# Four-axis SCARA robot arm, 7 kg at 700 mm

**Who needs it**
- Makers of small appliances, electronics and car parts who pick, place and press parts on a bench line.
- They want long reach on a small foot.

**Market**
- 600 a year.
- Mid-priced. Cost matters, but not ahead of accuracy.

**Performance**
- Payload 7 kg at 700 mm reach.
- Tool speed in plan 7.5 m/s; lift 1 m/s; roll 1,800°/s.
- Shoulder swing 230° in all; elbow ±130°; vertical stroke 180 mm; roll ±180°.
- The tool shaft's end lifts clear of fixtures 130 mm high and comes down to table level.
- Presses parts in with 150 N.
- Repeats within ±0.03 mm in plan.

**Fits onto**
- A table with four M8 bolts on a 150 mm square.
- Grippers made for a 20 mm shaft with 14 mm bore, a 1 mm flat and 30 mm free length.
- 200 V supply, 1 kW.

**Size and mass**
- The standing part, with its connectors but without their cables, within 260 x 190 mm in plan.
- At most 24 kg, so that two people can set it up.

**Services at the outer arm**
- Four air lines and 12 signal wires for the gripper.

**Safety and service**
- Indoors, dry, IP20.
- ISO 10218-1. If control is lost at full speed with 7 kg, mechanical stops must hold both arm joints. Only cheap pieces may be spent, and they must come off without dismantling the arm.
- The load must not drop when power goes. In an emergency stop, an operator must be able to free the tool by hand.
- It knows its position after a night without power.

---

## A long arm on a small foot

I split the 700 mm into 425 for the inner arm and 275 for the outer. Two equal links of 350 would fold closer to the shoulder, but the payload's inertia about the elbow goes with the square of the outer link: (350/275)² is 1.6 times as much for the elbow drive. The outer link also carries the tool's drives, so I keep it short.

Stretched out, the shoulder carries roughly 100 N m of weight: 48 from the payload (7 x 9.81 x 0.7), about 40 from an outer arm of some 8 kg, and 10 from the inner arm. Strength is easy. Tilt is the trouble, since 0.1 mrad at the shoulder is 0.07 mm at the tool. One answer is a larger bearing in the shoulder gear, with an open top and nearly a full turn of swing. The brief asks for only 230°, so I spend the rest on a post behind the shoulder. It carries a bracket with a second bearing, a 6005, whose middle is 84 mm above the gear's own. If the two bearings took the whole moment as a couple, each would see 100/0.084, or 1.2 kN; the 6005, the weaker one, has a static rating of about 6.5. The post begins about 100 mm behind the axis, and leaves the arm ±132° of swing.

Two bearings can fight. So the 6005 sits on a journal whose bore is cut in line with the gear's seat, its outer ring floats under a wave washer, and the bracket has one dowel in a slot. It settles on the bearing before its screws are tightened.

## Drives for shoulder and elbow

Belts alone would need several stages for a ratio near 50, and their stretch would show in the repeatability. I take strain wave gears with crossed roller bearings, sizes 25 and 20. With the circular spline as output the ratio is 51. A 400 W servo of 1.27 N m gives 1.27 x 51 x 0.75 = 48.6 N m at the shoulder, under the gear's rated 51. The elbow has the same motor, held to its gear's 33 N m.

At 420 and 720°/s the motors run at 3,570 and 6,120 rpm, of 7,000. The tool then moves at 7.33 x 0.7 + 12.57 x 0.275 = 8.6 m/s. With 7 kg stretched out I estimate 6.4 kg m² about the shoulder; the peak of 127 N m gives 20 rad/s², so full speed takes 0.37 s and 78° of swing. Short moves with the full load never get there. The elbow, with 0.78 kg m² and 73 N m, needs 0.13 s.

## One shaft that lifts and rolls

A screw beside a splined shaft would need a carriage between them. I use one hollow 20 mm shaft that is both ball screw and ball spline, with a rotating nut for each. The nuts and their urethane stops stack to 156 mm. Add 200 of stroke, two 4 mm margins, two 10 mm collars and 31 of free end, and the shaft is 415 long. Its end travels from 156 mm above the table to 44 below.

Two 100 W servos drive the nuts by belt, and stand about 74 mm from the elbow's axis. At the shaft they would add 1.3 x (0.275² − 0.074²) = 0.09 kg m², about 12% of what the elbow turns.

- **Lift:** 2 to 1 on a 20 mm lead. 0.32 N m x 2 x 2π/0.02 x 0.9 = 180 N rated, for the 150 N press.
- **Roll:** 60/18 x 72/20 = 12 to 1 through a countershaft, 3.5 N m rated and 10 peak. A 7 kg load with an 80 mm radius of gyration has 0.045 kg m², and reaches 2,000°/s in 0.16 s. The long belt pulls 10/0.0344 = 291 N; at 20 mm wide it may pull 400.

The lift motor must turn with the roll to keep the height. At full roll that takes 667 rpm from it, and the lift falls from 1,160 to 1,049 mm/s. For the same reason both motors have brakes. The load and shaft weigh 75 N and ask 0.24 N m of each nut; the brakes hold 0.64 and 3.8.

## Stopping a runaway

At the shoulder a runaway brings 172 J (6.4 x 7.33²/2) and about 5 more from the rotor. Between the stop at 132.5° and the post at about 137° there are some 7 mm of way, on a 94 mm lever. An even force would be 177/0.0073 = 24 kN. A rubber block's force climbs from zero, so it would peak near twice that, against a static rating of about 36 kN for the gear's bearing.

So urethane blocks take only a small share, about 21 J. Under the arm a soft steel ring, 60 x 40 x 15, is flattened between the arm's sole and a lug on the base. It yields at about 355 x 15 x 10²/25 = 21 kN.

At the elbow a urethane sleeve touches at 150.6°. Behind it a soft steel stud on two legs bends aside at about 6 kN over 12 mm, which is the 72 J that the elbow's own swing brings. Ring and stud unscrew from below.

## Lines over the arm

The motors stand in line with their gears, so nothing can pass through the joints. Hollow gears with motors beside them would free the middle, but add two belts and widen the base. I lead 13 lines up through the post, over the inner arm in a 42 mm conduit with a swivel at each end, and down into a user panel on the outer arm. A clamp grips the bundle at each end. The inner arm holds no wire, and can be a closed box. The servo drives stand in a separate cabinet, as 260 x 190 mm leaves no room for them.

## Making 600 a year

Base, bracket, cap, inner arm and outer frame are sand cast in A356. Milling such hollow shapes from block wastes most of it, and die-casting tools are dear for 600. Casting asks for draft, rounded corners and openings to hold the cores; seats, joint faces and holes are machined. The hood and nose cover are moulded in PC-ABS: the hood's tower, recess and locating ribs come out in one shot, with walls of mostly 3 mm. Centring pieces are turned, with both fits in one chucking where they must agree. Panels and motor plates are laser-cut. Motors, gears, ball screw spline, belts and bearings are bought.

The shoulder drive is lowered into the base as a unit, then come inner arm, bracket and cap. The outer arm is built on the bench, bolted on from below, and wired. The hood lifts off along the conduit. The rear plate comes 100 mm out with its leads still plugged in.

## Against the brief

**Met by calculation:**
- Reach is 700 mm. Speeds are 8.6 m/s, at least 1,049 mm/s and 2,000°/s.
- Swing is 264° and ±150° (254° and at least ±130° with the stops closed in), stroke 200 mm, roll ±360°. The shaft's end clears 130 mm and passes table level.
- The press is 180 N rated. The brakes hold 7 kg, and a button on a supply that the stop leaves live frees both. The operator must then support the load. One hand is on the button, so I take servo drives with dynamic braking, set to short both motors' windings in a stop and to keep them shorted at standstill. The freed shaft then sinks against the motors' drag.
- The foot takes the 150 mm square, and the shaft the standard grippers. With connectors the standing part is 232 x 170 mm.
- There are four air lines and 15 wires. Battery-backed encoders keep the position.

**Missed:** stops that hold a runaway at full speed and spend only cheap pieces. The shoulder's may load its gear's bearing close to its rating and the 6005 beyond its own, and a crash at either joint may spend the elbow's gear. What has to be worked out for each stands below.

**Estimated:** mass, about 20 kg; to be weighed.

**To be tested:** repeatability, how much the second bearing stiffens the shoulder, finger access for IP20, the rest of ISO 10218-1, both crash stops once they are changed, how fast the freed shaft sinks and what push it needs by hand, and whether a working cycle averages under 1 kW, since the motors' rated outputs add up to that before losses.

**Not costed:** the price.

The stops are my weakest point. By the plain sum ring and block take about 174 of 177 J, and I count on the steel's hardening for the rest, and for some 10 J more if the drive still pushes. That same hardening may lift the ring's force to about 33 kN, close to the bearing's rating. So the shoulder's stops must close in by 5° a side. With the drive pushing, 15.5 mm of way then ask an even 198/0.0155 = 13 kN, for which ring and blocks have to be worked out anew. The blocks push level with the 6005: as drawn, 21 J over 3.2 mm peak near 13 kN, twice its static rating, so they must be softer. The outer arm is also thrown on. Even 13 kN slows the shoulder by 13,000 x 0.094/6.4 = 190 rad/s², which asks at least 0.78 x 190 = 148 N m of an elbow gear with a peak of 73. How far this drives the elbow, and what then reaches its stop, must be known before that stop is sized. In an elbow crash the rotor may load the gear beyond its momentary peak, so after any crash the gear is checked and the zero set again. That gear isn't cheap: the stop must yield at less force over a longer way, taken from the elbow's spare 20°. Both have to be worked out from the gear's peak, and the stud's short legs may have to give way to a ring like the shoulder's. Ring and stud must never be replaced in harder steel. A smaller price is handwork: the rims of the foot's spot faces lie too close to the body for a chamfer mill, and are deburred by hand.

Neither of the two changed stops is in the model that follows yet, and I hold back its release for both.

design.py (build123d, millimetres) builds the pieces and their assembly, and ends with product, the parts list, where each made piece names the folder of its shop programs. Its other words: bodies: what moves as one, the first standing still; joins: how the copies of a body hold; joints: a tree, each at 0 in the pose drawn; stops: copies that meet at the end of a range; couples: gears, screws, belts and cables; cables: drawn only; order: each copy with the way it comes from, and how far; show: about six seconds of the product at work; stands: false if it is held, hung or bolted down; mounted: what a wall, door or bench holds; set: formed after fitting; yearly: how many are made in a year; spec: the ratings, loads, sizes and flows of such a product; aside: pushed off its place meanwhile; drives: what moves each axis; tools: tool points with their payload; unit: two parts of one bought reducer or screw. Part 1 of 4:

FILE: design.py
"""Four-axis SCARA robot, 7 kg at 700 mm, with a second shoulder bearing in an overhanging bracket."""
import functools
import math

from build123d import *

# Heights count from the table. The links have their origin on the table, under the joint that carries them.

# ---- Axes
ARM1, ARM2 = 425, 275
J1_RANGE, J2_RANGE, J4_RANGE = 132, 150, 360
STROKE, STROKE_MARGIN, LIFTED = 200, 4, 13  # a margin lies between each end of the stroke and its stop; the quill stands 13 under the upper stop
LOWEST = LIFTED - STROKE - 2 * STROKE_MARGIN
OVERRUN = 0.5  # degrees from the end of J1's range to its stops
LEAD = 20  # of the ball screw
RATIO = 51  # 50 to 1 reducers with the circular spline as output

# ---- Shop standards
PITCH = {3: 0.5, 4: 0.7, 5: 0.8, 6: 1, 8: 1.25, 10: 1, 12: 1, 16: 1, 27: 1.5, 36: 1.5}
CLEAR = {3: 3.4, 4: 4.5, 5: 5.5, 6: 6.6, 8: 9}
LEAD_IN = 0.5  # chamfer on bores and spigots
FIT, FINE_FIT = 0.04, 0.02  # a pilot's clearance, taken off the shaft; the fine one centres motors, gears and ball nuts
DRAFT, CAST_R = 1.5, 3  # degrees on bosses and in pockets; the radius in cast corners
SHEET, PANEL_T = 2, 3  # covers; panels that are tapped M3
BEARING_PRESS, BEARING_SLIP, RELIEF = 0.01, 0.01, (1.3, 0.2)  # ground seats, k5 and g5, and the groove at their shoulder
RUN_OUT, SHORT_RUN_OUT = 3, 2  # pitches drilled past a blind thread; the short one, by a flat drill, where a grease room lies behind

# ---- Standard parts
HEADS = {"ISO4762": {3: (5.5, 3, 2.5), 4: (7, 4, 3), 5: (8.5, 5, 4), 6: (10, 6, 5), 8: (13, 8, 6)},  # diameter, height, key
         "ISO7380": {3: (5.7, 1.65, 2), 4: (7.6, 2.2, 2.5), 5: (9.5, 2.75, 3), 6: (10.5, 3.3, 4)}, "ISO10642": {4: (9, 2.5, 2.5)}}
WASHER, CLIP_WASHER, LOCK_WASHER = (4.3, 9, 0.8), (5.3, 10, 1), (4.1, 7.6, 0.9)  # bore, outside, thickness
END_WASHER, PULLEY_WASHER = (5.3, 15, 1), (3.4, 12, 1.5)
P_CLIP = dict(bundle=20, width=12, band=0.8, liner=1.5, rim=1.2, bend=1.5, hole=5.3, screw=18, end=24, run=8, arc=299)
CLIP_AXIS = P_CLIP["bundle"] / 2 + P_CLIP["liner"] + P_CLIP["band"]
PANEL_NUTS = {4: (7, 3.2), 10: (12, 2), 12: (14, 2), 16: (19, 2.5), 27: (32, 4), 36: (41, 6)}  # across flats and thickness
TERMINAL = dict(hole=4.3, ring=8.5, thick=0.8, barrel=4, neck=7, end=12)

# ---- Base
FRONT, REAR = -75, 139
FRONT_W, CREASE_X, CREASE_W, REAR_W = 26, 18, 81, 51  # half widths of the faceted body
FLANK = (-37, 64)  # a point on the curved flank
BODY_TOP, BODY_TAPER, DECK, DECK_BEVEL = 165, 3, 170, 12
DECK_RAMP = (35, 101)  # the deck rises from the body's top to the post
BASE_TOP, BASE_RING_D, BASE_RING_BLEND, BASE_WALL = 172, 128, 2, 6
FOOT_W, FOOT_R, FOOT_SLOPE = 85, 5, 0.25
FOOT_EDGE = ((FRONT, 12), (CREASE_X, 18), (REAR, 9))  # thickness along the foot's edge
BOLT_X, BOLT_SQUARE, BOLT_SPOT_D, BOLT_SEAT = 35, 150, 16, 10  # standard SCARA foot: four M8 on a 150 square
FOOT_PIN_X, FOOT_PIN_Y, FOOT_PIN_D = 94, 72, 6
SILL, CEILING, REAR_WALL, LEDGE = 14, 151, 8, 121
MOTOR_WAY_D, SEAT_BOSS_D, RING_BACK = 88, 126, 32
SCALLOP_D, SCALLOP_DEPTH = 14, 9  # room for the collet of the drill that goes down beside the seat's wall
HATCH_X, HATCH_L, HATCH_W, HATCH_R = 36, 164, 68, 12  # opening in the underside
HATCH_LAP, HATCH_DEPTH, HATCH_SCREW_PITCH = 10, 5, 70
REAR_WINDOW, INLET_WINDOW = (70, 14, 148, 8), (84, 14, 50, 8)  # width, sill, head, corner
REAR_PLATE = (92, 3, 166, 4)
REAR_SCREW_Y, REAR_SCREW_Z = 41, (9, 88, 159)
ANCHOR_X, ANCHOR_T, ANCHOR_Y, ANCHOR_Z = 92, 12, (-5, 28), 112  # the lug under the ceiling that holds the harness

# ---- Rear plate: places as (y, z)
INLET_Y, INLET_Z, INLET_D, INLET_L, INLET_THREAD = 24, 32, 34, 15, 27
INLET_FLAT, PANEL_PLAY = 12, 0.2  # from the axis to the flat on an inlet's thread, which keys it in its hole; play on each side
REAR_AIR = {6: ((8, 69), (26, 69)), 4: ((-9, 69), (-26, 69))}
REAR_SOCKET, REAR_EARTH, EARTH_STUD_L = (0, 86), (-28, 89), 10
INLET_PLUG = dict(ring=31, grip=6, body=22, length=16)  # the harness ends in one on each inlet's back
SERVICE_PULL = 100  # the leads' loops let the rear plate come out so far
CELL_Z, CELL_WINDOW, CELL_COVER, CELL_SCREW_PITCH = 123, (62, 36), (70, 54), 45
CELL_D, CELL_L, CELL_PITCH, CELL_LIFT, HOLDER_SCREW_PITCH = 14.5, 50.5, 17, 11.5, 30  # ER14505 cells

# ---- Bracket and cap
POST = ((101, 12), (REAR - 1.2, 47.5))  # half of the wedge that the arm swings past
POST_TOP, BRACKET_SOLE, TROUGH_FLOOR, BRACKET_TOP = 237, 251, 243, 258
BRACKET_R, BRACKET_END, BRACKET_END_W, TROUGH_X, TROUGH_W = 49, 116, 41, 58, 21
PASSAGE_X, PASSAGE_L, PASSAGE_W, PASSAGE_R = 124, 16, 44, 5  # the harness climbs through the post
POST_SCREW_XY, POST_SCREW_SEAT, POST_SCREW_WELL = ((109, 10), (128, 28.5)), 236, 11
POST_PIN, POST_PIN_D, POST_PIN_L, POST_PIN_SLIDE = (108, 0), 5, 16, 1  # one dowel in a slot that points at J1: the bearing centres the bracket
TOP_BEARING, TOP_BEARING_Z, TOP_BOSS_D, TOP_SHOULDER_D = (25, 47, 12, 32), 238, 56, 38  # 6005
WAVE_WASHER = (39.2, 46.6, 0.6, 2.2)  # bore, outside, strip, working height
CLIP_T, CLIP_SLOT, JOURNAL_GROOVE_D, HOLDER_GROOVE_D = 1.2, 1.3, 23.9, 27.2  # DIN 471 and DIN 472
CAP_RIM, CAP_REAR_RIM, CAP_STEP_X, CAP_WALL = 234, 238, 32, 4
CAP_SCREW_XY, CAP_SCREW_SEAT, CAP_SCREW_WELL, CAP_BOSS_D = ((-23, 37), (109, 36)), 267, 8, 12
CONDUIT_X, CONDUIT_D, CONDUIT_THREAD, FITTING_BORE = 73, 42, 36, 30
FITTING_FLANGE, FITTING_D, FITTING_L, FITTING_GRIP, THREAD_L = 52, 48, 22, 12, 12
FITTING_STEP, FITTING_SPIGOT = 2, 9  # the ribbed sleeve turns on the flange's spigot
CAP_BOSS = ((0, 278), (42, 278), (32, 291), (29, 308), (0, 308))  # radius and height
CAP_TOP = CAP_BOSS[-1][1]

# ---- Sculpted bodies. A row is a plan section: height at the nose, height at the tail, x of nose and tail, half widths
# at the nose, the belly and the tail, the nose corner's blend along x and y, the tail corner's blend, the nose's crown.
CAP = ((CAP_RIM, CAP_RIM, -61, REAR, 58, 65, 47.5, 42, 38, 5, 12),  # wall, bevel and roof meet in creases
       (261, 264, -56, 137, 55, 61, 45.5, 39, 34, 5, 11),
       (277, 280, -43, 128, 44, 52, 38, 28, 24, 8, 6),
       (290, 293, 28, 100, 13, 16, 13, 10, 7, 6, 2))
SEAM, SEAM_GAP = 286, 0.5
HOOD = ((SEAM + SEAM_GAP, SEAM + SEAM_GAP, -330, 61, 42, 69, 60, 16, 16, 48, 6),
        (305, 310, -327, 60, 41, 68, 59, 18, 16, 48, 6),
        (324, 335, -317, 58.5, 39, 67, 58, 28, 17, 47, 6),
        (347, 360, -283, 56.5, 41, 65, 57, 46, 21, 46, 6),
        (374, 386, -240, 53.5, 42, 61, 55, 50, 22, 44, 6),
        (398, 408, -201, 48, 40, 55, 52, 42, 20, 39, 5),
        (411, 422, -180, 40, 36, 47, 47, 28, 16, 30, 4),
        (416, 430, -171, 31, 31, 37, 39, 12, 10, 18, 2))
BAND = ((SEAM, SEAM, -330, 61, 42, 69, 60, 16, 16, 48, 6), (220, 220, -328, 58, 40, 66, 57, 16, 16, 46, 6))
CHIN = ((294, 294, -341, 110, 53, 112, 130, 20, 20, 48, 6), (220, 220, -311, 110, 21, 64, 100, 16, 11, 48, 4))
CHIN_Z, FLOOR_Z, FRAME_WALL, RAMP_BLEND = 228, 243, 5, 25
FRAME_FLOOR = FLOOR_Z + FRAME_WALL
RAMP = ((-228, CHIN_Z), (-208, 238), (-165, FLOOR_Z))  # the underside, from the chin up to the floor
NOSE_COVER = ((CHIN_Z, CHIN_Z, -308, -226, 30, 35, 26, 20, 20, 16, 3), (209, 209, -303, -232, 28, 31, 22, 20, 20, 14, 3))
NOSE_WALL, NOSE_WELL_D, NOSE_NOTCH_XY = 2, 6.5, (-297, 21.5)  # the front screws sit in notches at the corners
NOSE_SCREW_XY = (-243, 8)

# ---- Inner arm
ARM_SOLE, ARM_CREASE, ARM_TOP, ARM_BOSS = 176, 204, 227, 228.5
HUB_R, TIP_R, ARM_BEVEL, BEVEL_RUN = 60, 52, 4, (-135, -94)
ARM_WALL, ARM_ROOM_X, ARM_ROOM_R = 5, (-66, -372), 5  # a closed box between its two hubs
CORE_NECK, CORE_WINDOW_X, CORE_WINDOW_D = (36, 202, 216, 5), -341, 50  # its core is held through the hub's well and the sole
ARM_COVER_R, ARM_COVER_X = (46.5, 36), (-ARM1, -335)  # the cover's two round ends
COVER_END_SCREW_X, COVER_SIDE_SCREW, COVER_BOSS = (-466.5, -306), (-380, 34), (12, 15)  # the boss inside the box: diameter and height
HUB_WELL_D, HUB_FLOOR, ELBOW_WELL_D, ELBOW_WELL_FLOOR, ELBOW_POCKET_D, ELBOW_FLOOR = 88, 197, 93, 207, 72, 194.5
GREASE_ROOM = 3
ZERO_ANGLE, ZERO_R, ZERO_D, FLUTE_R, FLUTE_D, FLUTE_FLOOR = 54, 60, 3, 62, 14, 182  # pin holes that set J1's zero
FLUTE_EDGE_R, FLUTE_EDGE_ANGLE = 65, 2.7  # the flute's cutter, set out and to each side, breaks its edges
ZERO_NOTCH, NOTCH_ANGLE, NOTCH_R = 1, 100, (43, 54)  # vee notches in the rims of arm and frame, which line up at J2's zero
CLOCK_PIN, CLOCK_HOLE = (3, 8), 3.1  # a pin pressed into each seat of the arm enters a hole in the reducer's output, and lines up its screws
HUB_COVER_D, HUB_COVER_T, HUB_COVER_SPIGOT, HUB_COVER_PCD = 116, 4, 10, 103
HUB_COVER_BORE, HUB_COVER_PLAY, HUB_PIN, HUB_PIN_HOLE = 48, 0.1, (6, 12), 6.1  # it passes over the bearing; a dowel takes the stop's torque
JOURNAL_TOP, JOURNAL_SHOULDER_D, JOURNAL_BOSS_D = 254, 31, 40
JOURNAL_SHANK, JOURNAL_PRESS = (20, 24), 0.04  # pressed into the arm, in a bore that is cut in line with the reducer's seat

# ---- End stops of the arms, beyond the controller's limits
# J1: a lug on the hub cover meets one of two urethane blocks
STOP_R, STOP_LUG, STOP_LUG_TOP = 41, (21, 16), 249  # long and wide
J1_BUFFER, BUFFER_SUNK, BUFFER_RECESS_W, STOP_LAND_X = (34, 12, 16), 4, 10, (30, 60)  # long, thick and high
BUFFER_SCREW_R, BUFFER_SCREW_WELL = 58, (7.5, 6)  # the block's screw stands outside the lug's way
# With it, a steel ring in the arm's sole meets one of two lugs on the base. A crash flattens the ring, which is then replaced
CRUSH_R, CRUSH_RING, CRUSH_RIB, CRUSH_SUNK = 97, (40, 60, 15), (37, 2), 7  # bore, outside, height; the rib's bore and thickness
CRUSH_POCKET, CRUSH_SLANT, CRUSH_PLAY = (70, 20), 15, 0.15  # length and corner; each flank is parallel to the lug that faces it
CRUSH_BOSS_D, CRUSH_SCREW, RETAINER_D, RETAINER_T = 16, 5, 39.6, 1  # the soft retainer holds the ring by its rib, and folds with it
THICK_SOLE, THICK_SOLE_X = 189, (-138, -165)  # the sole's top over the pocket, and its run-out
DECK_LUG, DECK_LUG_CUT, DECK_LUG_TOP = (26, 23, 5), 3, 175  # length, depth and corner as cast; what is milled off its face
RUNWAY, RUNWAY_OUT, RUNWAY_Z = (72, 35, 10), 9, 167  # the milled way to each lug, which keeps the ring from tipping
# J2: a urethane sleeve on a steel stud meets the inner arm's flank. A crash bends the stud's two legs aside, and it is then replaced
J2_BUFFER_R, J2_BUFFER_D, J2_BUFFER_Z = 135, 24, (221, 228.5)
J2_STUD = dict(nose=12, span=130, leg=14, thick=10, blend=10, screw=6, well=12, sunk=3, slide=5)  # the eye at the elbow slides as the legs bend
J2_SLEEVE = (J2_STUD["nose"], J2_BUFFER_D, J2_BUFFER_Z[1] - J2_BUFFER_Z[0])
J2_STUD_SEAT, J2_STUD_PLAY, J2_STUD_WAY = 242, 0.2, (180, 62, 10)  # the seat's walls bear the eyes, and a rhombus leaves the legs room
J2_PAD_X, J2_PAD_W, J2_PAD_Z = (-218, -32), 48, 238  # under the frame's floor, from the ramp to the neck
J2_BACKING, J2_STUD_BOSS = (52, 40, 249), (14, 251)  # inside, over the ramp: length, width and top; round each screw: diameter and top

# ---- Servo motors: flange, flange thickness, pilot, bolt circle, screw, shaft, shaft length, body, encoder, rotor, shaft shoulder, end thread, brake
ARM_MOTOR = dict(flange=60, plate=7, pilot=50, pcd=70, screw=5, shaft=14, reach=30, body=75, cap=20, core=32, shoulder=5, tap=5, brake=0)  # 400 W
QUILL_MOTOR = dict(flange=40, plate=6, pilot=30, pcd=46, screw=4, shaft=8, reach=25, body=52, cap=16, core=18, shoulder=4, tap=3, brake=27)  # 100 W
PILOT_H, PLUG_L, PLUG_PITCH = 2.5, 9, 12
# Keys: width and height, length, depth in the shaft, and the middle's place on it; to DIN 6885, but servo makers fit a 3 key in their 8 shaft
ARM_KEY, PULLEY_KEY, COUNTER_KEY = (5, 16, 3, 19), (3, 14, 1.8, 13), (3, 32, 1.8, 17)
GENERATOR_WASHER, GENERATOR_SEAT = (19, 3), ARM_MOTOR["reach"] + 0.5

# ---- Strain wave reducers, hat type: outer ring, its length, bolt circle and screw; output, length over all, bolt circle and screw; cavity; O-rings
J1_REDUCER = dict(ring=110, ring_l=24, ring_pcd=102, ring_screw=4, out=85, length=34, out_pcd=77, out_screw=4, out_thread=20, cavity=62, seal=66, ring_seal=90)
J2_REDUCER = dict(ring=90, ring_l=19, ring_pcd=84, ring_screw=3, out=70, length=28.5, out_pcd=62, out_screw=3, out_thread=11, cavity=50, seal=53, ring_seal=74)
RING_SCREWS, OUT_SCREWS, SEAL_CORD, SEAL_GROOVE = 12, 16, 1.5, (2, 1.15)
DIAPHRAGM_ROOM = 1  # only the flexspline's bolt flange bears; inside the output's diameter its diaphragm flexes by 0.15
ADAPTER_T, J1_SEAT, J2_SEAT = 13, 133, 233  # from a motor's face to its reducer
J1_REDUCER_Z, J2_MOTOR_Z = J1_SEAT + ADAPTER_T, J2_SEAT + ADAPTER_T
J1_OUT, J2_OUT = J1_REDUCER_Z + J1_REDUCER["length"], J2_SEAT - J2_REDUCER["length"]
NECK_D, NECK_Z, MOTOR_POCKET, MOTOR_POCKET_R = 98, 231, 63, 6
ADAPTER_D, ADAPTER_RIM, ADAPTER_PLAY = 114, 4, 0.12  # its rim grips the reducer's ring, so the base's seat has no part in centring the motor
ADAPTER_EARTH, MOTOR_THREAD = (0, 37), 8.5  # the threads for both arm motors are blind, so that none passes a seal
MOTOR_SEAL, MOTOR_GROOVE_W = 54, 2.5  # O-ring round the J1 motor's pilot

# ---- Quill and its nuts
QUILL_D, QUILL_BORE, QUILL_END, QUILL_L, QUILL_GROOVE_R = 20, 14, 147, 415, 1.2  # standard tool end: 20 h7, 14 bore, a flat 1 deep
TOOL_L, TOOL_FLAT = 31, (1, 10, 10)
COLLAR_D, COLLAR_T, COLLAR_SLIT, COLLAR_SCREW, COLLAR_SCREW_X, COLLAR_SEAT_Y, COLLAR_WELL = 40, 10, 1.5, 4, -14, -6, 7.5
SNAP_WIRE, SNAP_GAP, SNAP_GROOVE_R, SNAP_SUNK = 2, 4, 1.1, 3  # DIN 7993 A20: each collar bears on a wire ring, and hoops it in the quill's groove
NUT_BODY, NUT_FLANGE, NUT_FLANGE_T, NUT_PCD, NUT_CORE, NUT_RECESS, NUT_ROOM, NUT_BOSS = 48, 64, 6, 56, 39, 24, 67, 75
SPLINE_NUT = dict(end=208, seat=240, high=246, low=207, top=266, pcd=30)
SCREW_NUT = dict(end=295, seat=303, high=330, low=291, top=336, pcd=31)
# Neither buffer turns against the collar that lands on it, or the screw would wedge it fast: one lies on the screw nut's fixed ring, the other turns with the quill
BUFFER_SEAT_D, BUFFER_SEAT_SKIRT, BUFFER_SEAT_ROOF, BUFFER_SEAT_RIM = 52, 8, (337.5, 342), 1
STROKE_BUFFER = (22, COLLAR_D, QUILL_END + QUILL_L - COLLAR_T + LOWEST - BUFFER_SEAT_ROOF[1])  # bore, outside, length
NOSE_BUFFER = (22, NUT_BODY, SPLINE_NUT["low"] - QUILL_END - TOOL_L - COLLAR_T - LIFTED)
HOUSING_D, HOUSING_FLATS, HOUSING_T, HOUSING_PCD, HOUSING_ANGLES = 93, 80, 8, 84, (0, 125, 180, 235)  # its pillars stand all round the pilot
HOUSING_PILOT, HOUSING_SPIGOT, HOUSING_PILOT_BORE, HOUSING_SEAT_FLOOR = 74, 5, 58, 247
HOUSING_RECESS = (52, 2)  # over the screw pulley's upper flange
BELT_WAY_Y, BELT_WAY_W = 21.5, 8  # the J3 belt leaves through two notches in the pilot

# ---- Belt drives, 3GT: 3 mm pitch, round teeth, 20 N of working pull on each mm of width
BELT_PITCH, BELT_LAND, BELT_BACK, BELT_TOOTH = 3, 0.381, 0.89, (0.82, 1.14)  # a tooth's half width and height
GROOVE_R, GROOVE_DEPTH, GROOVE_TIP_R = 0.95, 1.2, 0.3
LIFT_BELT = dict(small=24, large=48, teeth=175, width=10, z=279.5)  # pulls 77 N at J3's peak
FIRST_BELT = dict(small=18, large=60, teeth=72, width=10, z=279.5)  # pulls 101 N at J4's peak
SECOND_BELT = dict(small=20, large=72, teeth=156, width=20, z=261.5)  # pulls 291 N at J4's peak
MOTOR_Y, COUNTER_Y = 27, 26
PULLEY_HUB, PULLEY_FLANGE, PULLEY_FACE = 8.5, 1, 11
PULLEY_L = PULLEY_HUB + 2 * PULLEY_FLANGE + PULLEY_FACE
PINION_Z, PULLEY_BORE, SPLINE_PULLEY_WEB, SPLINE_PULLEY_WELL = (251, 272), 21, 3.5, 54
SCREW_PULLEY_Z, SCREW_PULLEY_SEAT, SCREW_PULLEY_WELL = (274, 285), 278, 7.5
SPLINE_FLANGE, SCREW_FLANGE, FLANGE_FLARE = (60, 72), (41, 49), 10  # both quill pulleys have a pressed flange on each side: bore, outside; degrees
BEAD_RIM, BEAD_LAP, BEAD_H = 1, 0.4, 0.5  # the rim of each spigot is rolled over its flange
COUNTER_BEARING, COUNTER_BEARING_Z, COUNTER_TOP, COUNTER_THREAD = (10, 26, 8, 15), (288, 320), 327.5, 11  # 6000
COUNTER_GUIDE, COUNTER_HEAD, COUNTER_HUB, COUNTER_ROOM = 24, 1.5, 2, (30, 247)  # the shaft's head and the large pulley's hub guide the long belt
COUNTER_FLANGE = 60  # the short belt cannot run down off its large pulley
BELT_ROOM = (65, 271)  # milled round the short belt, where the cast wall comes near: diameter and floor
SPACER_BORE, SPACER_D, SHORT_SPACER, LONG_SPACER = 10.1, 14, 3, 24
HOLDER_T, HOLDER_BOSS_D, HOLDER_TOP, HOLDER_SHOULDER_D, HOLDER_EDGE = 8, 34, 332, 22, 7
HOLDER_SCREW_XY = ((-35, 21), (-40, -5), (0, -46))  # from the countershaft; the cast pillars clear the short belt by 3 over the whole of the slots
PLATE_T, PLATE_SCREW_XY, PLATE_EDGE, TENSION = 4, ((-7, 25), (27, 25), (27, -17)), 6, 3  # from the motor
PILLAR_D, FRAME_EARTH_XY = 12, (8, 47)

# ---- Hood, user panel and its stand
HOOD_WALL, HOOD_RIB_X, HOOD_RIB_T, HOOD_TAB = 3, (-215, -16), 1.4, 5
HOOD_CORNER_R = HOOD_WALL / 2  # inside, where the recess's wall meets the crown and the tower's wall its lip
TOWER_L, TOWER_W, TOWER_R, TOWER_TOP, TOWER_FOOT, TOWER_DRAFT, TOWER_LIP = 66, 60, 20, 377, 312, 3, 5
TOWER_BLEND, TOWER_RIM_R = 2.5, 1.5
SKIRT_FOOT, SKIRT_WALL = 346, 1.5  # the tower goes on inside the hood, and keeps fingers from the belts
RECESS_X, RECESS_W, RECESS_R, RECESS_LEDGE = (-164, 24), (25.5, 30.5), 9, 0.5
PANEL_Z, PANEL_LAP, STAND_LEDGE = 409, 2, 4.5  # the panel lies on its stand, and the hood on the panel
PANEL_TOP, TAB_TOP, TAB_R = PANEL_Z + PANEL_T, PANEL_Z + PANEL_T + HOOD_WALL, 6.5
PANEL_SCREW_XY, HOOD_SCREW_XY = ((16, 22), (-36, 22)), ((-58, 22), (-124, 19.5))
LAMP_X, LAMP_D, LAMP_THREAD, LAMP_BEZEL, LAMP_TOP = -52, 19, 16, 432, 445
BUTTON_X, BUTTON_THREAD, BUTTON_D, BUTTON_HEAD, BUTTON_TRAVEL, BUTTON_DEPTH = -124, 12, 9, (14, 1.5), 1.5, 18
PANEL_AIR = {6: ((-73, 9), (-99, 9)), 4: ((-73, -9), (-99, -9))}
PANEL_EARTH_XY = (-88, -18)
AIR_THREAD, AIR_LONG, AIR_SHORT = {6: 12, 4: 10}, {6: 20, 4: 17}, 8  # bulkhead unions, by tube
SOCKET_X, SOCKET_CUT, SOCKET_PITCH, SOCKET_FLANGE, SOCKET_SHELL, SOCKET_DEPTH = -148, (28, 11, 2), 33.3, (39.2, 12.5, 1), (24.6, 7.8, 6), 7  # DA-15 D-sub
USER_PLUG = dict(length=18, width=5.5, grip=5, proud=8)  # keyed, in a header on the D-sub's back; it passes the conduit's fittings
SWIVEL_X, SWIVEL_D, SWIVEL_TOP, BEND_D, BEND_Z, BEND_R, BEND_ANGLE, SLEEVE_D, SLEEVE_L = -6, 50, 441, 42, 449, 22, 45, 48, 32
STAND_T, STAND_X, STAND_W, STAND_WINDOW_X = 3, (-168, 36), 31, -155
STAND_FOOT, STAND_FOOT_W, STAND_FLARE, STAND_SCREW_XY = (20, 17), (52, 21), (300, 322), ((-180, 46), (47, 14))
CLINCH_HOLE, CLINCH_BODY, STANDOFF_D = 5.4, (7.9, 2), 4.2
CLIP_POST, CLIP_Z = (5, 7.1, 30), 390  # the standoff that holds the harness under the swivel: thread, outside, length

# ---- Boards: size, screw pitch, middle and standoff; headers as (x, y) on the board
BOARD_T, BOARD_HOLE, BOARD_R, HEADER_H = 1.6, 3.2, 2, 6
BATTERY_BOARD = dict(size=(56, 60), pitch=(48, 52), at=(66, 0), standoff=12)
BATTERY_HEADERS = dict(trunk=(18, 11), j1=(-22, 8), j2=(-6, -13), j3=(2, -13), j4=(10, -13), cell1=(15, 25), cell2=(-15, 25))
BRAKE_BOARD = dict(size=(54, 40), pitch=(46, 32), at=(0, 345), standoff=8)
BRAKE_HEADERS = dict(supply=(0, 5), button=(10, 14), lamp=(0, 14), j3=(-12, 5), j4=(-12, 12))

# ---- Conduit: body, x, z and heading in degrees along its middle
ARCH = (("base swivel", CONDUIT_X, CAP_TOP + FITTING_L, 90), ("base swivel", 59, 434, 105), ("inner arm", -3, 523, 143), ("inner arm", -165, 566, 180), ("inner arm", -302, 547, 199))

# The harness inside it: each line's diameter, and its place in the clamped bundle, toward the outside of the arch and along y
LINES = {"J2 power": (5, -7, -2.9), "J3 power": (5, 0.6, -7.5), "J4 power": (5, -4.9, 5.7), "J2 signal": (4.5, -7.6, 1.8), "J3 signal": (4.5, -4.1, -6.6),
         "J4 signal": (4.5, -2.6, 1.5), "24 V": (4, -2.5, -2.7), "earth": (3, -1.8, 8.3), "user": (6, 2.5, -2),
         "air 1": (6, 6.6, 2.4), "air 2": (6, 2.4, 6.6), "air 3": (4, 7.5, -2.8), "air 4": (4, 5, -6.3)}
LINE_SPREAD, LINE_PITCH, LINE_BEND_R, RISER_Z = 1.3, 6.2, 35, (156, 240)  # loose in the conduit, and in two rows in the post
INSERT_L, INSERT_SQUEEZE, INSERT_BEAD = 10, 0.4, (32, 2)  # the rubber that grips the lines in the base's fitting, and its bead

# The ways of the leads in the base. Each one from the rear plate lies in a loop with 100 or more to spare, and bends by three diameters at least
LOOPS = {
    "J1 power": ((51, -38, 35), (-9, -49, 46), (-29, -35, 20), (-23, -24, 10), (-9, -12, 11)),
    "J2 power": ((62, -50, 56), (47, -40, 63), (50, -11, 70), (60, -2, 71)),
    "J3 power": ((65, -52, 29), (51, -55, 59), (54, -51, 68), (98, -12, 86)),
    "J4 power": ((73, -27, 50), (50, -14, 54), (54, 19, 58), (74, 26, 69)),
    "24 V": ((63, -48, 65), (48, -35, 72), (53, -15, 79), (96, -3, 88)),
    "earth": ((53, -22, 46), (66, 28, 56), (87, 19, 73), (97, 17, 83)),
    "adapter earth": ((73, -7, 25), (29, 11, 24), (2, 45, 41), (16, 53, 63), (33, 32, 93)),
    "plate earth": ((93, -29, 34), (85, -14, 39), (99, -8, 59), (114, -13, 62)),
    "trunk": ((80, 16, 68), (69, 23, 76), (48, 42, 67), (50, 48, 38), (58, 45, 29)),
    "J1 signal": ((8, 36, 22), (-5, 34, 17), (-10, 22, 12), (-6, 11, 15)),
    "J2 signal": ((58, -8, 39), (55, 4, 55), (59, 10, 64)),
    "J3 signal": ((55, -12, 57), (58, -12, 67), (97, -7, 93)),
    "J4 signal": ((68, -10, 44), (65, 0, 54), (68, 8, 61)),
    "cell1": ((81, 28, 45), (61, 51, 76), (45, 51, 113), (72, 41, 134)),
    "cell2": ((52, 51, 48), (22, 68, 89), (56, 55, 139), (87, 36, 139)),
    "user": ((79, -37, 76), (48, -35, 51), (50, -13, 31), (67, 1, 30), (102, -1, 75)),
    "air 1": ((66, 32, 61), (45, 19, 48), (54, -15, 37), (76, -21, 38), (111, 6, 78)),
    "air 2": ((70, 47, 95), (58, 42, 99), (44, 11, 92), (62, -5, 76), (82, -3, 73)),
    "air 3": ((82, -8, 67), (76, -5, 49), (92, -3, 34), (112, -3, 43), (111, 0, 84)),
    "air 4": ((88, -13, 63), (77, -22, 46), (92, -42, 38), (115, -40, 60)),
}

WHITE, BLACK = "white paint", "black plastic"


# ---- Patterns worked out from the sizes
def ring(pcd, count, start=0, about=(0, 0)):
    return at_angles(pcd, [start + 360 * k / count for k in range(count)], about)


def at_angles(pcd, angles, about=(0, 0)):
    return [(about[0] + pcd / 2 * math.cos(math.radians(a)), about[1] + pcd / 2 * math.sin(math.radians(a))) for a in angles]


def both(*points):
    return [(x, side * y) for x, y in points for side in (1, -1)]


def corners(pitch, about=(0, 0)):
    return [(about[0] + i * pitch[0] / 2, about[1] + j * pitch[1] / 2) for i in (1, -1) for j in (1, -1)]


def pitch_r(teeth):
    return teeth * BELT_PITCH / (2 * math.pi)


def span(belt):
    """The distance between two pulleys at which their belt is taut."""
    step, rest = pitch_r(belt["large"]) - pitch_r(belt["small"]), (belt["teeth"] - (belt["large"] + belt["small"]) / 2) * BELT_PITCH
    centres = rest / 2
    for _ in range(20):
        lean = math.asin(step / centres)
        centres = (rest / 2 - step * lean) / math.cos(lean)
    return centres


def belted(start, belt, y):
    return start[0] + math.sqrt(span(belt) ** 2 - (y - start[1]) ** 2), y


def arm_w(x):
    return HUB_R + (HUB_R - TIP_R) * x / ARM1


def lean(height, degrees=DRAFT):
    return height * math.tan(math.radians(degrees))


ORIGIN, ELBOW, QUILL = [(0, 0)], (-ARM1, 0), (-ARM2, 0)
J3_MOTOR = belted(QUILL, LIFT_BELT, -MOTOR_Y)
COUNTER = belted(QUILL, SECOND_BELT, COUNTER_Y)
J4_MOTOR = belted(COUNTER, FIRST_BELT, MOTOR_Y)
FOOT_BOLTS = corners((BOLT_SQUARE, BOLT_SQUARE), (BOLT_X, 0))
FOOT_PINS = both((FOOT_PIN_X, FOOT_PIN_Y))
HATCH_SCREWS = both(*[(HATCH_X + k * HATCH_SCREW_PITCH, (HATCH_W + HATCH_LAP) / 2) for k in (-1, 0, 1)])
REAR_SCREWS = [(side * REAR_SCREW_Y, z) for z in REAR_SCREW_Z for side in (1, -1)]
REAR_THROUGH, REAR_BLIND = REAR_SCREWS[2:4], REAR_SCREWS[:2] + REAR_SCREWS[4:]
INLETS = [(-INLET_Y, INLET_Z), (INLET_Y, INLET_Z)]
CELL_SCREWS = [(0, CELL_Z + side * CELL_SCREW_PITCH / 2) for side in (1, -1)]
HOLDER_PINS = corners((HOLDER_SCREW_PITCH, CELL_PITCH), (0, CELL_Z))
POST_SCREWS, CAP_SCREWS = both(*POST_SCREW_XY), both(*CAP_SCREW_XY)
ZERO_PINS, FLUTES = at_angles(2 * ZERO_R, (ZERO_ANGLE, -ZERO_ANGLE)), at_angles(2 * FLUTE_R, (ZERO_ANGLE, -ZERO_ANGLE))
FLUTE_EDGES = both(*at_angles(2 * FLUTE_EDGE_R, (ZERO_ANGLE - FLUTE_EDGE_ANGLE, ZERO_ANGLE + FLUTE_EDGE_ANGLE)))
J1_RING, J1_OUTPUT = ring(J1_REDUCER["ring_pcd"], RING_SCREWS), ring(J1_REDUCER["out_pcd"], OUT_SCREWS)
J2_RING, J2_OUTPUT = ring(J2_REDUCER["ring_pcd"], RING_SCREWS), ring(J2_REDUCER["out_pcd"], OUT_SCREWS, about=ELBOW)
ARM_MOTOR_SCREWS, QUILL_MOTOR_SCREWS = ring(ARM_MOTOR["pcd"], 4, 45), ring(QUILL_MOTOR["pcd"], 2, 135)
CLOCK_ANGLE = 180 / OUT_SCREWS
J1_CLOCK, J2_CLOCK = at_angles(J1_REDUCER["out_pcd"], [CLOCK_ANGLE]), at_angles(J2_REDUCER["out_pcd"], [-CLOCK_ANGLE], ELBOW)
HUB_COVER_SCREWS, HUB_PINS = ring(HUB_COVER_PCD, 6, 30), ring(HUB_COVER_PCD, 1)
STOP_ANGLE = 180 - J1_RANGE - OVERRUN
BUFFER_R, STOP_SOLE = STOP_R + (J1_BUFFER[0] - STOP_LUG[0]) / 2, BRACKET_SOLE - J1_BUFFER[2]
BUFFER_BACKS = [(Rot(0, 0, side * STOP_ANGLE) * Pos(BUFFER_R, -side * (STOP_LUG[1] / 2 + J1_BUFFER[1])), side) for side in (1, -1)]
J1_BUFFER_SCREWS = [tuple((back * Pos(BUFFER_SCREW_R - BUFFER_R, side * J1_BUFFER[1] / 2)).position)[:2] for back, side in BUFFER_BACKS]
CRUSH_AT, CRUSH_Z = (-CRUSH_R, 0), ARM_SOLE + CRUSH_SUNK - CRUSH_RING[2]
LUG_FACES = [(Rot(0, 0, side * STOP_ANGLE) * Pos(CRUSH_R, 0) * Rot(0, 0, -side * CRUSH_SLANT) * Pos(0, -side * CRUSH_RING[1] / 2), side) for side in (1, -1)]
J2_STOP = (-J2_BUFFER_R, 0)
J2_STUD_EYES = [(way * J2_STUD["span"] / 2, 0) for way in (-1, 1)]
J2_STUD_SLOT = [(J2_STUD["span"] / 2 + way * J2_STUD["slide"] / 2, 0) for way in (-1, 1)]
J2_STUD_SCREWS = [(J2_STOP[0] + x, y) for x, y in (J2_STUD_EYES[0], J2_STUD_SLOT[0])]
ARM_COVER_SCREWS = [*[(x, 0) for x in COVER_END_SCREW_X], *both(COVER_SIDE_SCREW)]
NUT_SCREWS, HOUSING_SCREWS = ring(NUT_PCD, 6, 30), at_angles(HOUSING_PCD, HOUSING_ANGLES)
SPLINE_PULLEY_SCREWS, SCREW_PULLEY_SCREWS = ring(SPLINE_NUT["pcd"], 4), ring(SCREW_NUT["pcd"], 4, 45)
J3_PLATE_SCREWS = [(J3_MOTOR[0] + x, J3_MOTOR[1] - y) for x, y in PLATE_SCREW_XY]
J4_PLATE_SCREWS = [(J4_MOTOR[0] + x, J4_MOTOR[1] + y) for x, y in PLATE_SCREW_XY]
HOLDER_SCREWS = [(COUNTER[0] + x, COUNTER[1] + y) for x, y in HOLDER_SCREW_XY]
STAND_SCREWS, PANEL_SCREWS, HOOD_SCREWS = both(*STAND_SCREW_XY), both(*PANEL_SCREW_XY), both(*HOOD_SCREW_XY)
NOSE_SCREWS, FRAME_EARTHS = both(NOSE_SCREW_XY, NOSE_NOTCH_XY), both(FRAME_EARTH_XY)
ANCHOR_SCREW, CLIP_SCREW = (P_CLIP["screw"], ANCHOR_Z), (P_CLIP["screw"], CLIP_Z)
SPLINE_NUT_SCREWS = [(QUILL[0] + x, y) for x, y in NUT_SCREWS]
HOUSING_PILLARS = at_angles(HOUSING_PCD, HOUSING_ANGLES, QUILL)
PILLARS = [*J3_PLATE_SCREWS, *J4_PLATE_SCREWS, *HOLDER_SCREWS, *STAND_SCREWS, *FRAME_EARTHS]
PANEL_JACKS = both((SOCKET_X, SOCKET_PITCH / 2))
REAR_JACKS = [(REAR_SOCKET[0] + side * SOCKET_PITCH / 2, REAR_SOCKET[1]) for side in (1, -1)]
BATTERY_STANDOFFS, BRAKE_STANDOFFS = (corners(board["pitch"], board["at"]) for board in (BATTERY_BOARD, BRAKE_BOARD))


# ---- Features
def turned(*profile, at=ORIGIN, on=Plane.XY, mode=Mode.ADD):
    """Revolves a profile of (radius, height) about each point."""
    shape = Solid.revolve(Face(Wire.make_polygon([(r, 0, z) for r, z in profile])), 360, Axis.Z)
    with Locations(*[on.location * Pos(*p) for p in at]):
        add(shape, mode=mode)


def band(r0, r1, z0, z1):
    return (r0, z0), (r1, z0), (r1, z1), (r0, z1)


def discs(d, z0, z1, **where):
    turned(*band(0, d / 2, z0, z1), **where)


def holes(d, z0, z1, **where):
    discs(d, z0, z1, mode=Mode.SUBTRACT, **where)


def seat(d, mouth, floor, **where):
    """A bore with a lead-in at its mouth."""
    way = math.copysign(LEAD_IN, floor - mouth)
    turned((0, mouth), (d / 2 + LEAD_IN, mouth), (d / 2, mouth + way), (d / 2, floor), (0, floor), mode=Mode.SUBTRACT, **where)


def tapped(size, mouth, depth, run_out=RUN_OUT, **where):
    """A blind thread at its major diameter, drilled some pitches deeper."""
    end, core = mouth + depth, (size - PITCH[size]) / 2
    floor = end + math.copysign(run_out * PITCH[size], depth)
    turned((0, mouth), (size / 2, mouth), (size / 2, end), (core, end), (core, floor), (0, floor), mode=Mode.SUBTRACT, **where)


def boss(d, tip, root, draft=DRAFT, **where):
    """A drafted round boss, d across at its tip."""
    turned((0, tip), (d / 2, tip), (d / 2 + lean(abs(root - tip), draft), root), (0, root), **where)


def rounded(points, radius, z=0):
    """A polygon with rounded corners, as a sketch at height z."""
    with BuildSketch(Plane.XY.offset(z)) as shape:
        Polygon(*points, align=None)
        if radius:
            fillet(shape.vertices(), radius)
    return shape.sketch


def mirrored(*half):
    return [*((x, -y) for x, y in half), *half[::-1]]


def rectangle(length, width, radius, at=(0, 0), z=0):
    return rounded(mirrored((-length / 2, width / 2), (length / 2, width / 2)), radius).moved(Pos(*at, z))


def prism(sketch, z0, z1, mode=Mode.ADD):
    """Extrudes a sketch that lies on the table from z0 to z1."""
    extrude(sketch.moved(Pos(0, 0, z0)), amount=z1 - z0, dir=(0, 0, 1), mode=mode)


def across(points, width, mode):
    """Extrudes a side view of (x, z) to both sides."""
    extrude(Face(Wire.make_polygon([(x, -width, z) for x, z in points])), amount=2 * width, dir=(0, 1, 0), mode=mode)


def hexagon(flats, z0, z1, mode=Mode.ADD):
    prism(rounded(ring(flats / math.cos(math.pi / 6), 6), 0), z0, z1, mode)


def slot(start, end, width):
    """A round-ended slot between two centres, as a sketch on the table."""
    with BuildSketch() as shape:
        SlotCenterPoint((Vector(start) + Vector(end)) / 2, end, width)
    return shape.sketch


def zero_notches(about=(0, 0)):
    return [[at_angles(2 * r, [side * NOTCH_ANGLE], about)[0] for r in NOTCH_R] for side in (1, -1)]


def vee(start, end, face):
    """A notch of 90 degrees in a level face."""
    way = Vector(end) - Vector(start)
    with BuildSketch(Plane((*start, face), x_dir=(0, 0, 1), z_dir=way)) as section:
        RegularPolygon(ZERO_NOTCH, 4)
    extrude(section.sketch, amount=way.length, mode=Mode.SUBTRACT)


def key_shape(key, shaft):
    """A key in its shaft, on +x."""
    side, length, depth, middle = key
    with BuildSketch(Plane.YZ.offset(shaft / 2 - depth)) as outline:
        with Locations((0, middle)):
            SlotOverall(length, side, rotation=90)
    return extrude(outline.sketch, amount=side, mode=Mode.PRIVATE)


def keyway(key, bore, z0, z1):
    side, _, depth, _ = key
    prism(rectangle(2 * (side - depth + 0.2), side, 0, (bore / 2, 0)), z0, z1, Mode.SUBTRACT)


# ---- Sculpted bodies
def plan(z_nose, z_tail, nose, tail, w_nose, w_belly, w_tail, blend_x, blend_y, blend_tail, crown):
    """One section: a crowned nose, bellied flanks and a flat tail, joined by blends."""
    def toward(a, b, length):
        return a + (b - a).normalized() * length

    def lifted(p):
        return Vector(p.X, p.Y, z_nose + (z_tail - z_nose) * (p.X - nose) / (tail - nose))

    brow, corner, heel = Vector(nose, (w_nose - blend_y) / 2), Vector(nose + crown, w_nose), Vector(tail, w_tail)
    belly = Vector((nose + blend_x + tail - blend_tail) / 2, w_belly)
    a, b, c, d = toward(corner, brow, blend_y), toward(corner, belly, blend_x), toward(heel, belly, blend_tail), Vector(tail, w_tail - blend_tail)
    near = [(Vector(nose, 0), brow, a), (a, corner, b), (b, belly, c), (c, heel, d)]
    far = [[Vector(p.X, -p.Y) for p in arc[::-1]] for arc in near[::-1]]
    return Wire([Edge.make_bezier(*map(lifted, arc)) for arc in (*near, (d, Vector(tail, 0), far[0][0]), *far)])


def even(rows, count=18):
    """Rows at even steps, on curves that pass through the given ones and never overshoot them."""
    steps = [math.hypot(b[0] - a[0], b[1] - a[1], (b[2] - a[2]) / 2, b[3] - a[3], b[5] - a[5]) for a, b in zip(rows, rows[1:])]
    rates = [[(v - u) / h for u, v in zip(a, b)] for a, b, h in zip(rows, rows[1:], steps)]
    slopes = [rates[0], *([2 * p * q / (p + q) if p * q > 0 else 0 for p, q in zip(a, b)] for a, b in zip(rates, rates[1:])), rates[-1]]
    out = []
    for i in range(count):
        s, k = i * sum(steps) / (count - 1), 0
        while k < len(steps) - 1 and s > steps[k]:
            s, k = s - steps[k], k + 1
        t, h = s / steps[k], steps[k]
        out.append([(1 + 2 * t) * (1 - t) ** 2 * a + t * (1 - t) ** 2 * h * p + t * t * (3 - 2 * t) * b + t * t * (t - 1) * h * q
                    for a, b, p, q in zip(rows[k], rows[k + 1], slopes[k], slopes[k + 1])])
    return out

def inset(row, side, nose=None, tail=None, drop=(0, 0)):
    """A row moved inward."""
    z_nose, z_tail, x_nose, x_tail, w_nose, w_belly, w_tail, blend_x, blend_y, blend_tail, crown = row
    nose, tail, less = side if nose is None else nose, side if tail is None else tail, 0.7 * side
    return (z_nose - drop[0], z_tail - drop[1], x_nose + nose, x_tail - tail, w_nose - side, w_belly - side, w_tail - side,
            max(blend_x - less, 2), max(blend_y - less, 2), max(blend_tail - less, 2), crown)


def inside(rows, wall):
    """The rows of the room under a dome: one wall inside it, open at the rim."""
    out = []
    for k, row in enumerate(rows):
        a, b = rows[max(k - 1, 0)], rows[min(k + 1, len(rows) - 1)]
        nose, tail = math.atan2(b[2] - a[2], b[0] - a[0]), math.atan2(a[3] - b[3], b[1] - a[1])
        side = math.atan2(a[5] - b[5], (b[0] + b[1] - a[0] - a[1]) / 2)
        drop = (1, 1) if k == 0 else (wall, wall) if k == len(rows) - 1 else (wall * math.sin(nose), wall * math.sin(tail))
        reach = [max((wall - fall * math.sin(slope)) / math.cos(slope), 0) for fall, slope in ((sum(drop) / 2, side), (drop[0], nose), (drop[1], tail))]
        out.append(inset(row, *reach, drop))
    return out


def skin(rows, creased=False):
    return Solid.make_loft([plan(*row) for row in rows], ruled=creased or len(rows) == 2)


def half_width(row, x):
    return plan(*row).intersect(Plane.YZ.offset(x)).vertices().sort_by(Axis.Y)[-1].Y


# ---- Base
def base_plan(z, inward, bevel=0, rear=REAR):
    """The faceted outline: a flat front, two curved flanks and two flat ones."""
    front, crease, flank = (FRONT + inward + bevel / 3, FRONT_W - inward / 3), (CREASE_X, CREASE_W - inward - bevel), 0.7 * inward + bevel / 2
    with BuildSketch(Plane.XY.offset(z)) as shape:
        with BuildLine():
            Polyline((front[0], 0), front)
            ThreePointArc(front, (FLANK[0] + flank, FLANK[1] - flank), crease)
            Polyline(crease, (rear, REAR_W - inward + (REAR - rear) * (CREASE_W - REAR_W) / (REAR - CREASE_X)), (rear, 0))
            mirror(about=Plane.XZ)
        make_face()
        fillet([v for v in shape.vertices() if abs(v.Y) > 1 and v.X < rear - 1], 15)
    return shape.sketch


def foot_plan(inward=0):
    return rectangle(REAR - FRONT - inward, 2 * (FOOT_W - inward), FOOT_R, ((REAR + FRONT + inward) / 2, 0))


def post_plan(z=0, outward=0):
    (x0, y0), (x1, y1) = POST
    return rounded(mirrored((x0 - outward, y0 + outward / 2), (x1 + outward, y1 + 2.4 * outward)), 3, z)


def passage(z=0):
    return rectangle(PASSAGE_L, PASSAGE_W, PASSAGE_R, (PASSAGE_X, 0), z)


def hatch(lap=0):
    return rectangle(HATCH_L + 2 * lap, HATCH_W + 2 * lap, HATCH_R, (HATCH_X, 0))


def deck_lugs(z):
    """The two lugs that stop the crush ring, as cast."""
    return [face * rectangle(*DECK_LUG, (0, side * (DECK_LUG_CUT - DECK_LUG[1] / 2)), z) for face, side in LUG_FACES]


def runways():
    return [face * rectangle(*RUNWAY, (RUNWAY_OUT, side * RUNWAY[1] / 2)) for face, side in LUG_FACES]


def upright(width, low, high, radius):
    """An outline on the rear face, as (y, z)."""
    return rectangle(width, high - low, radius, (0, (low + high) / 2))


@functools.cache
def base_skin():
    with BuildPart() as base:
        for x, edge in FOOT_EDGE:  # the foot slopes toward its edges
            with BuildSketch(Plane.YZ.offset(x)):
                Polygon((-FOOT_W, 0), (FOOT_W, 0), (FOOT_W, edge), (0, edge + FOOT_W * FOOT_SLOPE), (-FOOT_W, edge), align=None)
        loft(ruled=True)
        loft([foot_plan(), foot_plan(lean(BODY_TOP / 4, 1.1)).moved(Pos(0, 0, BODY_TOP / 4))], mode=Mode.INTERSECT)
        loft([base_plan(0, 0), base_plan(BODY_TOP, BODY_TAPER), base_plan(DECK, BODY_TAPER + 0.5, DECK_BEVEL)], ruled=True)
        across(((FRONT, BODY_TOP), (DECK_RAMP[0], BODY_TOP), (DECK_RAMP[1], DECK), (FRONT, DECK)), FOOT_W, Mode.SUBTRACT)
        boss(BASE_RING_D, BASE_TOP, BODY_TOP)
        fillet([e for e in base.edges(Select.NEW) if e.bounding_box().max.Z < DECK], BASE_RING_BLEND)
        loft([post_plan(BODY_TOP, 0.3), post_plan(BASE_TOP)])
        for lug in deck_lugs(DECK_LUG_TOP):
            extrude(lug, amount=DECK_LUG_TOP - BODY_TOP, dir=(0, 0, -1), taper=-DRAFT)
            fillet(base.edges(Select.NEW), BASE_RING_BLEND)
    return base.part


@functools.cache
def base_room():
    with BuildPart() as room:
        loft([base_plan(z, BASE_WALL + BODY_TAPER * z / BODY_TOP, rear=REAR - REAR_WALL) for z in (SILL, CEILING)])
        across(((FRONT, LEDGE), (RING_BACK - 4, LEDGE), (RING_BACK, LEDGE + 4), (RING_BACK + 1, CEILING), (FRONT, CEILING)), FOOT_W, Mode.SUBTRACT)
        level = [(e, round(e.center().Z), e.center().X) for e in room.edges() if e.bounding_box().size.Z < 0.01]
        fillet([e for e, z, x in level if x < REAR - REAR_WALL - 1 and (z == SILL or z == LEDGE and x < RING_BACK - 5 or z == CEILING and x > RING_BACK + 2)], CAST_R)
        boss(SEAT_BOSS_D, LEDGE, CEILING, mode=Mode.SUBTRACT)
        anchor = rectangle(ANCHOR_T, ANCHOR_Y[1] - ANCHOR_Y[0], CAST_R, (ANCHOR_X - ANCHOR_T / 2, sum(ANCHOR_Y) / 2))
        prism(anchor, ANCHOR_Z - ANCHOR_T, CEILING, Mode.SUBTRACT)
    return room.part


def make_base():
    with BuildPart() as base:
        add(base_skin())
        add(base_room(), mode=Mode.SUBTRACT)
        prism(hatch(), 0, SILL + 1, Mode.SUBTRACT)
        prism(passage(), CEILING - 1, BASE_TOP, Mode.SUBTRACT)
        for sizes in (REAR_WINDOW, INLET_WINDOW):
            extrude(Plane.YZ.offset(REAR) * upright(*sizes), amount=REAR_WALL + 1, dir=(-1, 0, 0), mode=Mode.SUBTRACT)
        # seat of the J1 drive
        holes(MOTOR_WAY_D, LEDGE - 1, J1_SEAT)
        seat(ADAPTER_D, BASE_TOP, J1_SEAT)
        holes(J1_REDUCER["ring_screw"], LEDGE - 1, J1_SEAT, at=J1_RING)
        holes(SCALLOP_D, BASE_TOP - SCALLOP_DEPTH, BASE_TOP, at=J1_RING)
        holes(ZERO_D, BASE_TOP - 6, BASE_TOP, at=ZERO_PINS)
        for runway in runways():
            prism(runway, RUNWAY_Z, DECK_LUG_TOP, Mode.SUBTRACT)
        # seat of the bracket
        tapped(6, BASE_TOP, -13, at=POST_SCREWS)
        holes(POST_PIN_D - FIT / 2, BASE_TOP - POST_PIN_L / 2, BASE_TOP, at=[POST_PIN])
        # foot, bottom plate and rear plate
        holes(CLEAR[8], 0, BOLT_SEAT, at=FOOT_BOLTS)
        holes(BOLT_SPOT_D, BOLT_SEAT, 2 * BOLT_SEAT + 4, at=FOOT_BOLTS)
        holes(FOOT_PIN_D, 0, 2 * BOLT_SEAT, at=FOOT_PINS)
        prism(hatch(HATCH_LAP), 0, HATCH_DEPTH, Mode.SUBTRACT)
        holes(4, HATCH_DEPTH, SILL, at=HATCH_SCREWS)
        holes(4, REAR - REAR_WALL, REAR, at=REAR_THROUGH, on=Plane.YZ)
        tapped(4, REAR, -REAR_WALL - 0.5, at=REAR_BLIND, on=Plane.YZ)
        holes(5, ANCHOR_X - ANCHOR_T, ANCHOR_X, at=[ANCHOR_SCREW], on=Plane.YZ)
    return base.part


def make_bottom_plate():
    with BuildPart() as plate:
        prism(hatch(HATCH_LAP - 0.5), 0, SHEET)
        holes(CLEAR[4], 0, SHEET, at=HATCH_SCREWS)
        holes(STANDOFF_D, 0, SHEET, at=BATTERY_STANDOFFS)
    return plate.part


def keyed_round(play=0):
    """The section of an inlet's thread, with its flat upward."""
    with BuildSketch() as section:
        Circle(INLET_THREAD / 2 + play)
        split(bisect_by=Plane.ZX.offset(INLET_FLAT + play), keep=Keep.BOTTOM)
    return section.sketch


def make_rear_plate():
    with BuildPart() as plate:
        prism(upright(*REAR_PLATE), 0, PANEL_T)
        holes(CLEAR[4], 0, PANEL_T, at=REAR_SCREWS)
        holes(4, 0, PANEL_T, at=[REAR_EARTH])
        for place in INLETS:
            prism(keyed_round(PANEL_PLAY).moved(Pos(*place)), 0, PANEL_T, Mode.SUBTRACT)
        for tube, places in REAR_AIR.items():
            holes(AIR_THREAD[tube] + 2 * PANEL_PLAY, 0, PANEL_T, at=places)
        prism(rectangle(*SOCKET_CUT, REAR_SOCKET), 0, PANEL_T, Mode.SUBTRACT)
        prism(rectangle(*CELL_WINDOW, 2, (0, CELL_Z)), 0, PANEL_T, Mode.SUBTRACT)
        holes(3, 0, PANEL_T, at=REAR_JACKS + CELL_SCREWS)
    return plate.part


def make_battery_cover():
    with BuildPart() as cover:
        prism(rectangle(*CELL_COVER, 4, (0, CELL_Z)), 0, PANEL_T)
        holes(CLEAR[3], 0, PANEL_T, at=CELL_SCREWS)
        holes(3, 0, PANEL_T, at=HOLDER_PINS)
    return cover.part


def bare_board(size, pitch, **_):
    with BuildPart() as board:
        prism(rectangle(*size, BOARD_R), 0, BOARD_T)
        holes(BOARD_HOLE, 0, BOARD_T, at=corners(pitch))
    return board.part


def make_battery_board():  # joins the backup cells to the four encoder lines
    return bare_board(**BATTERY_BOARD)


def make_brake_board():  # joins the release button and the controller's output to both brakes
    return bare_board(**BRAKE_BOARD)


# ---- Shoulder
def seal_groove(bore, face, way, wide=SEAL_GROOVE[0]):
    middle = (bore + SEAL_CORD) / 2
    turned(*band(middle - wide / 2, middle + wide / 2, face, face + way * SEAL_GROOVE[1]), mode=Mode.SUBTRACT)


def relief(d, shoulder, way=1):
    """The grinding wheel's run-out."""
    turned(*band(d / 2 - RELIEF[1], d / 2 + RELIEF[1], shoulder, shoulder + way * RELIEF[0]), mode=Mode.SUBTRACT)


def make_motor_adapter():
    top = ADAPTER_T + ADAPTER_RIM
    with BuildPart() as adapter:
        discs(ADAPTER_D - ADAPTER_PLAY, 0, top)
        chamfer(adapter.edges().filter_by(GeomType.CIRCLE), LEAD_IN)
        seat(J1_REDUCER["ring"], top, ADAPTER_T)
        holes(J1_REDUCER["out"], ADAPTER_T - DIAPHRAGM_ROOM, ADAPTER_T)
        seat(ARM_MOTOR["pilot"], 0, ADAPTER_T)
        holes(CLEAR[J1_REDUCER["ring_screw"]], 0, ADAPTER_T, at=J1_RING)
        tapped(ARM_MOTOR["screw"], 0, MOTOR_THREAD, SHORT_RUN_OUT, at=ARM_MOTOR_SCREWS)
        tapped(4, 0, MOTOR_THREAD, SHORT_RUN_OUT, at=[ADAPTER_EARTH])
        seal_groove(MOTOR_SEAL, 0, 1, MOTOR_GROOVE_W)
    return adapter.part


def make_generator_washer():  # draws the wave generator against the motor shaft's shoulder
    d, thick = GENERATOR_WASHER
    with BuildPart() as washer:
        discs(d, 0, thick)
        holes(CLEAR[5], 0, thick)
    return washer.part


def make_hub_cover():  # closes the hub round the journal, and carries J1's stop lug; only its rim shows
    with BuildPart() as cover:
        discs(HUB_WELL_D - HUB_COVER_PLAY, -HUB_COVER_SPIGOT, 0)
        chamfer(cover.edges().sort_by(Axis.Z)[0], LEAD_IN)
        discs(HUB_COVER_D, 0, HUB_COVER_T)
        prism(rectangle(*STOP_LUG, 0, (-STOP_R, 0)), HUB_COVER_T, STOP_LUG_TOP - ARM_BOSS)
        seat(HUB_COVER_BORE, -HUB_COVER_SPIGOT, HUB_COVER_T)
        with Locations(*[(x, y, HUB_COVER_T) for x, y in HUB_COVER_SCREWS]):
            CounterSinkHole(CLEAR[4] / 2, HEADS["ISO10642"][4][0] / 2, HUB_COVER_T, 90)
        holes(HUB_PIN_HOLE, 0, HUB_COVER_T, at=HUB_PINS)
    return cover.part


def make_journal():  # its shank and its bearing seat are ground in one holding
    shoulder, top, groove = (z - ARM_BOSS for z in (TOP_BEARING_Z, JOURNAL_TOP, TOP_BEARING_Z + TOP_BEARING[2]))
    shank, length = JOURNAL_SHANK
    with BuildPart() as journal:
        discs(shank + JOURNAL_PRESS, -length, 0)
        discs(JOURNAL_SHOULDER_D, 0, shoulder)
        discs(TOP_BEARING[0] + BEARING_PRESS, shoulder, top)
        ends = journal.edges().filter_by(GeomType.CIRCLE).sort_by(Axis.Z)
        chamfer([ends[0], ends[-1]], LEAD_IN)
        turned(*band(JOURNAL_GROOVE_D / 2, TOP_BEARING[0], groove, groove + CLIP_SLOT), mode=Mode.SUBTRACT)
        relief(TOP_BEARING[0], shoulder)
        relief(shank, 0, -1)
    return journal.part


def bracket_plan(z, inward=0):
    with BuildSketch(Plane.XY.offset(z)) as shape:
        r = BRACKET_R - inward
        with BuildLine():
            ThreePointArc((0, r), (-r, 0), (0, -r))
            Polyline((0, -r), *mirrored((BRACKET_END - inward, BRACKET_END_W - inward)), (0, r))
        make_face()
    return shape.sketch


def stop_wedge(start=0, end=REAR):
    """The sector behind the shoulder, whose two faces carry the buffers."""
    angle = math.radians(STOP_ANGLE)
    tip = (STOP_LUG[1] / 2 + J1_BUFFER[1] - BUFFER_SUNK) / math.sin(angle)
    front = mirrored((start, (start - tip) * math.tan(angle)))[::-1] if start > tip else [(tip, 0)]
    return rounded([*front, *mirrored((end, (end - tip) * math.tan(angle)))], 0)


def buffer_recesses():
    """The middle line of the recess for each buffer."""
    return [[tuple((back * Pos(way * J1_BUFFER[0] / 2, side * BUFFER_RECESS_W / 2)).position)[:2] for way in (1, -1)] for back, side in BUFFER_BACKS]


def pin_slot():
    return slot(*[(POST_PIN[0] + way * POST_PIN_SLIDE / 2, POST_PIN[1]) for way in (-1, 1)], POST_PIN_D + FINE_FIT)
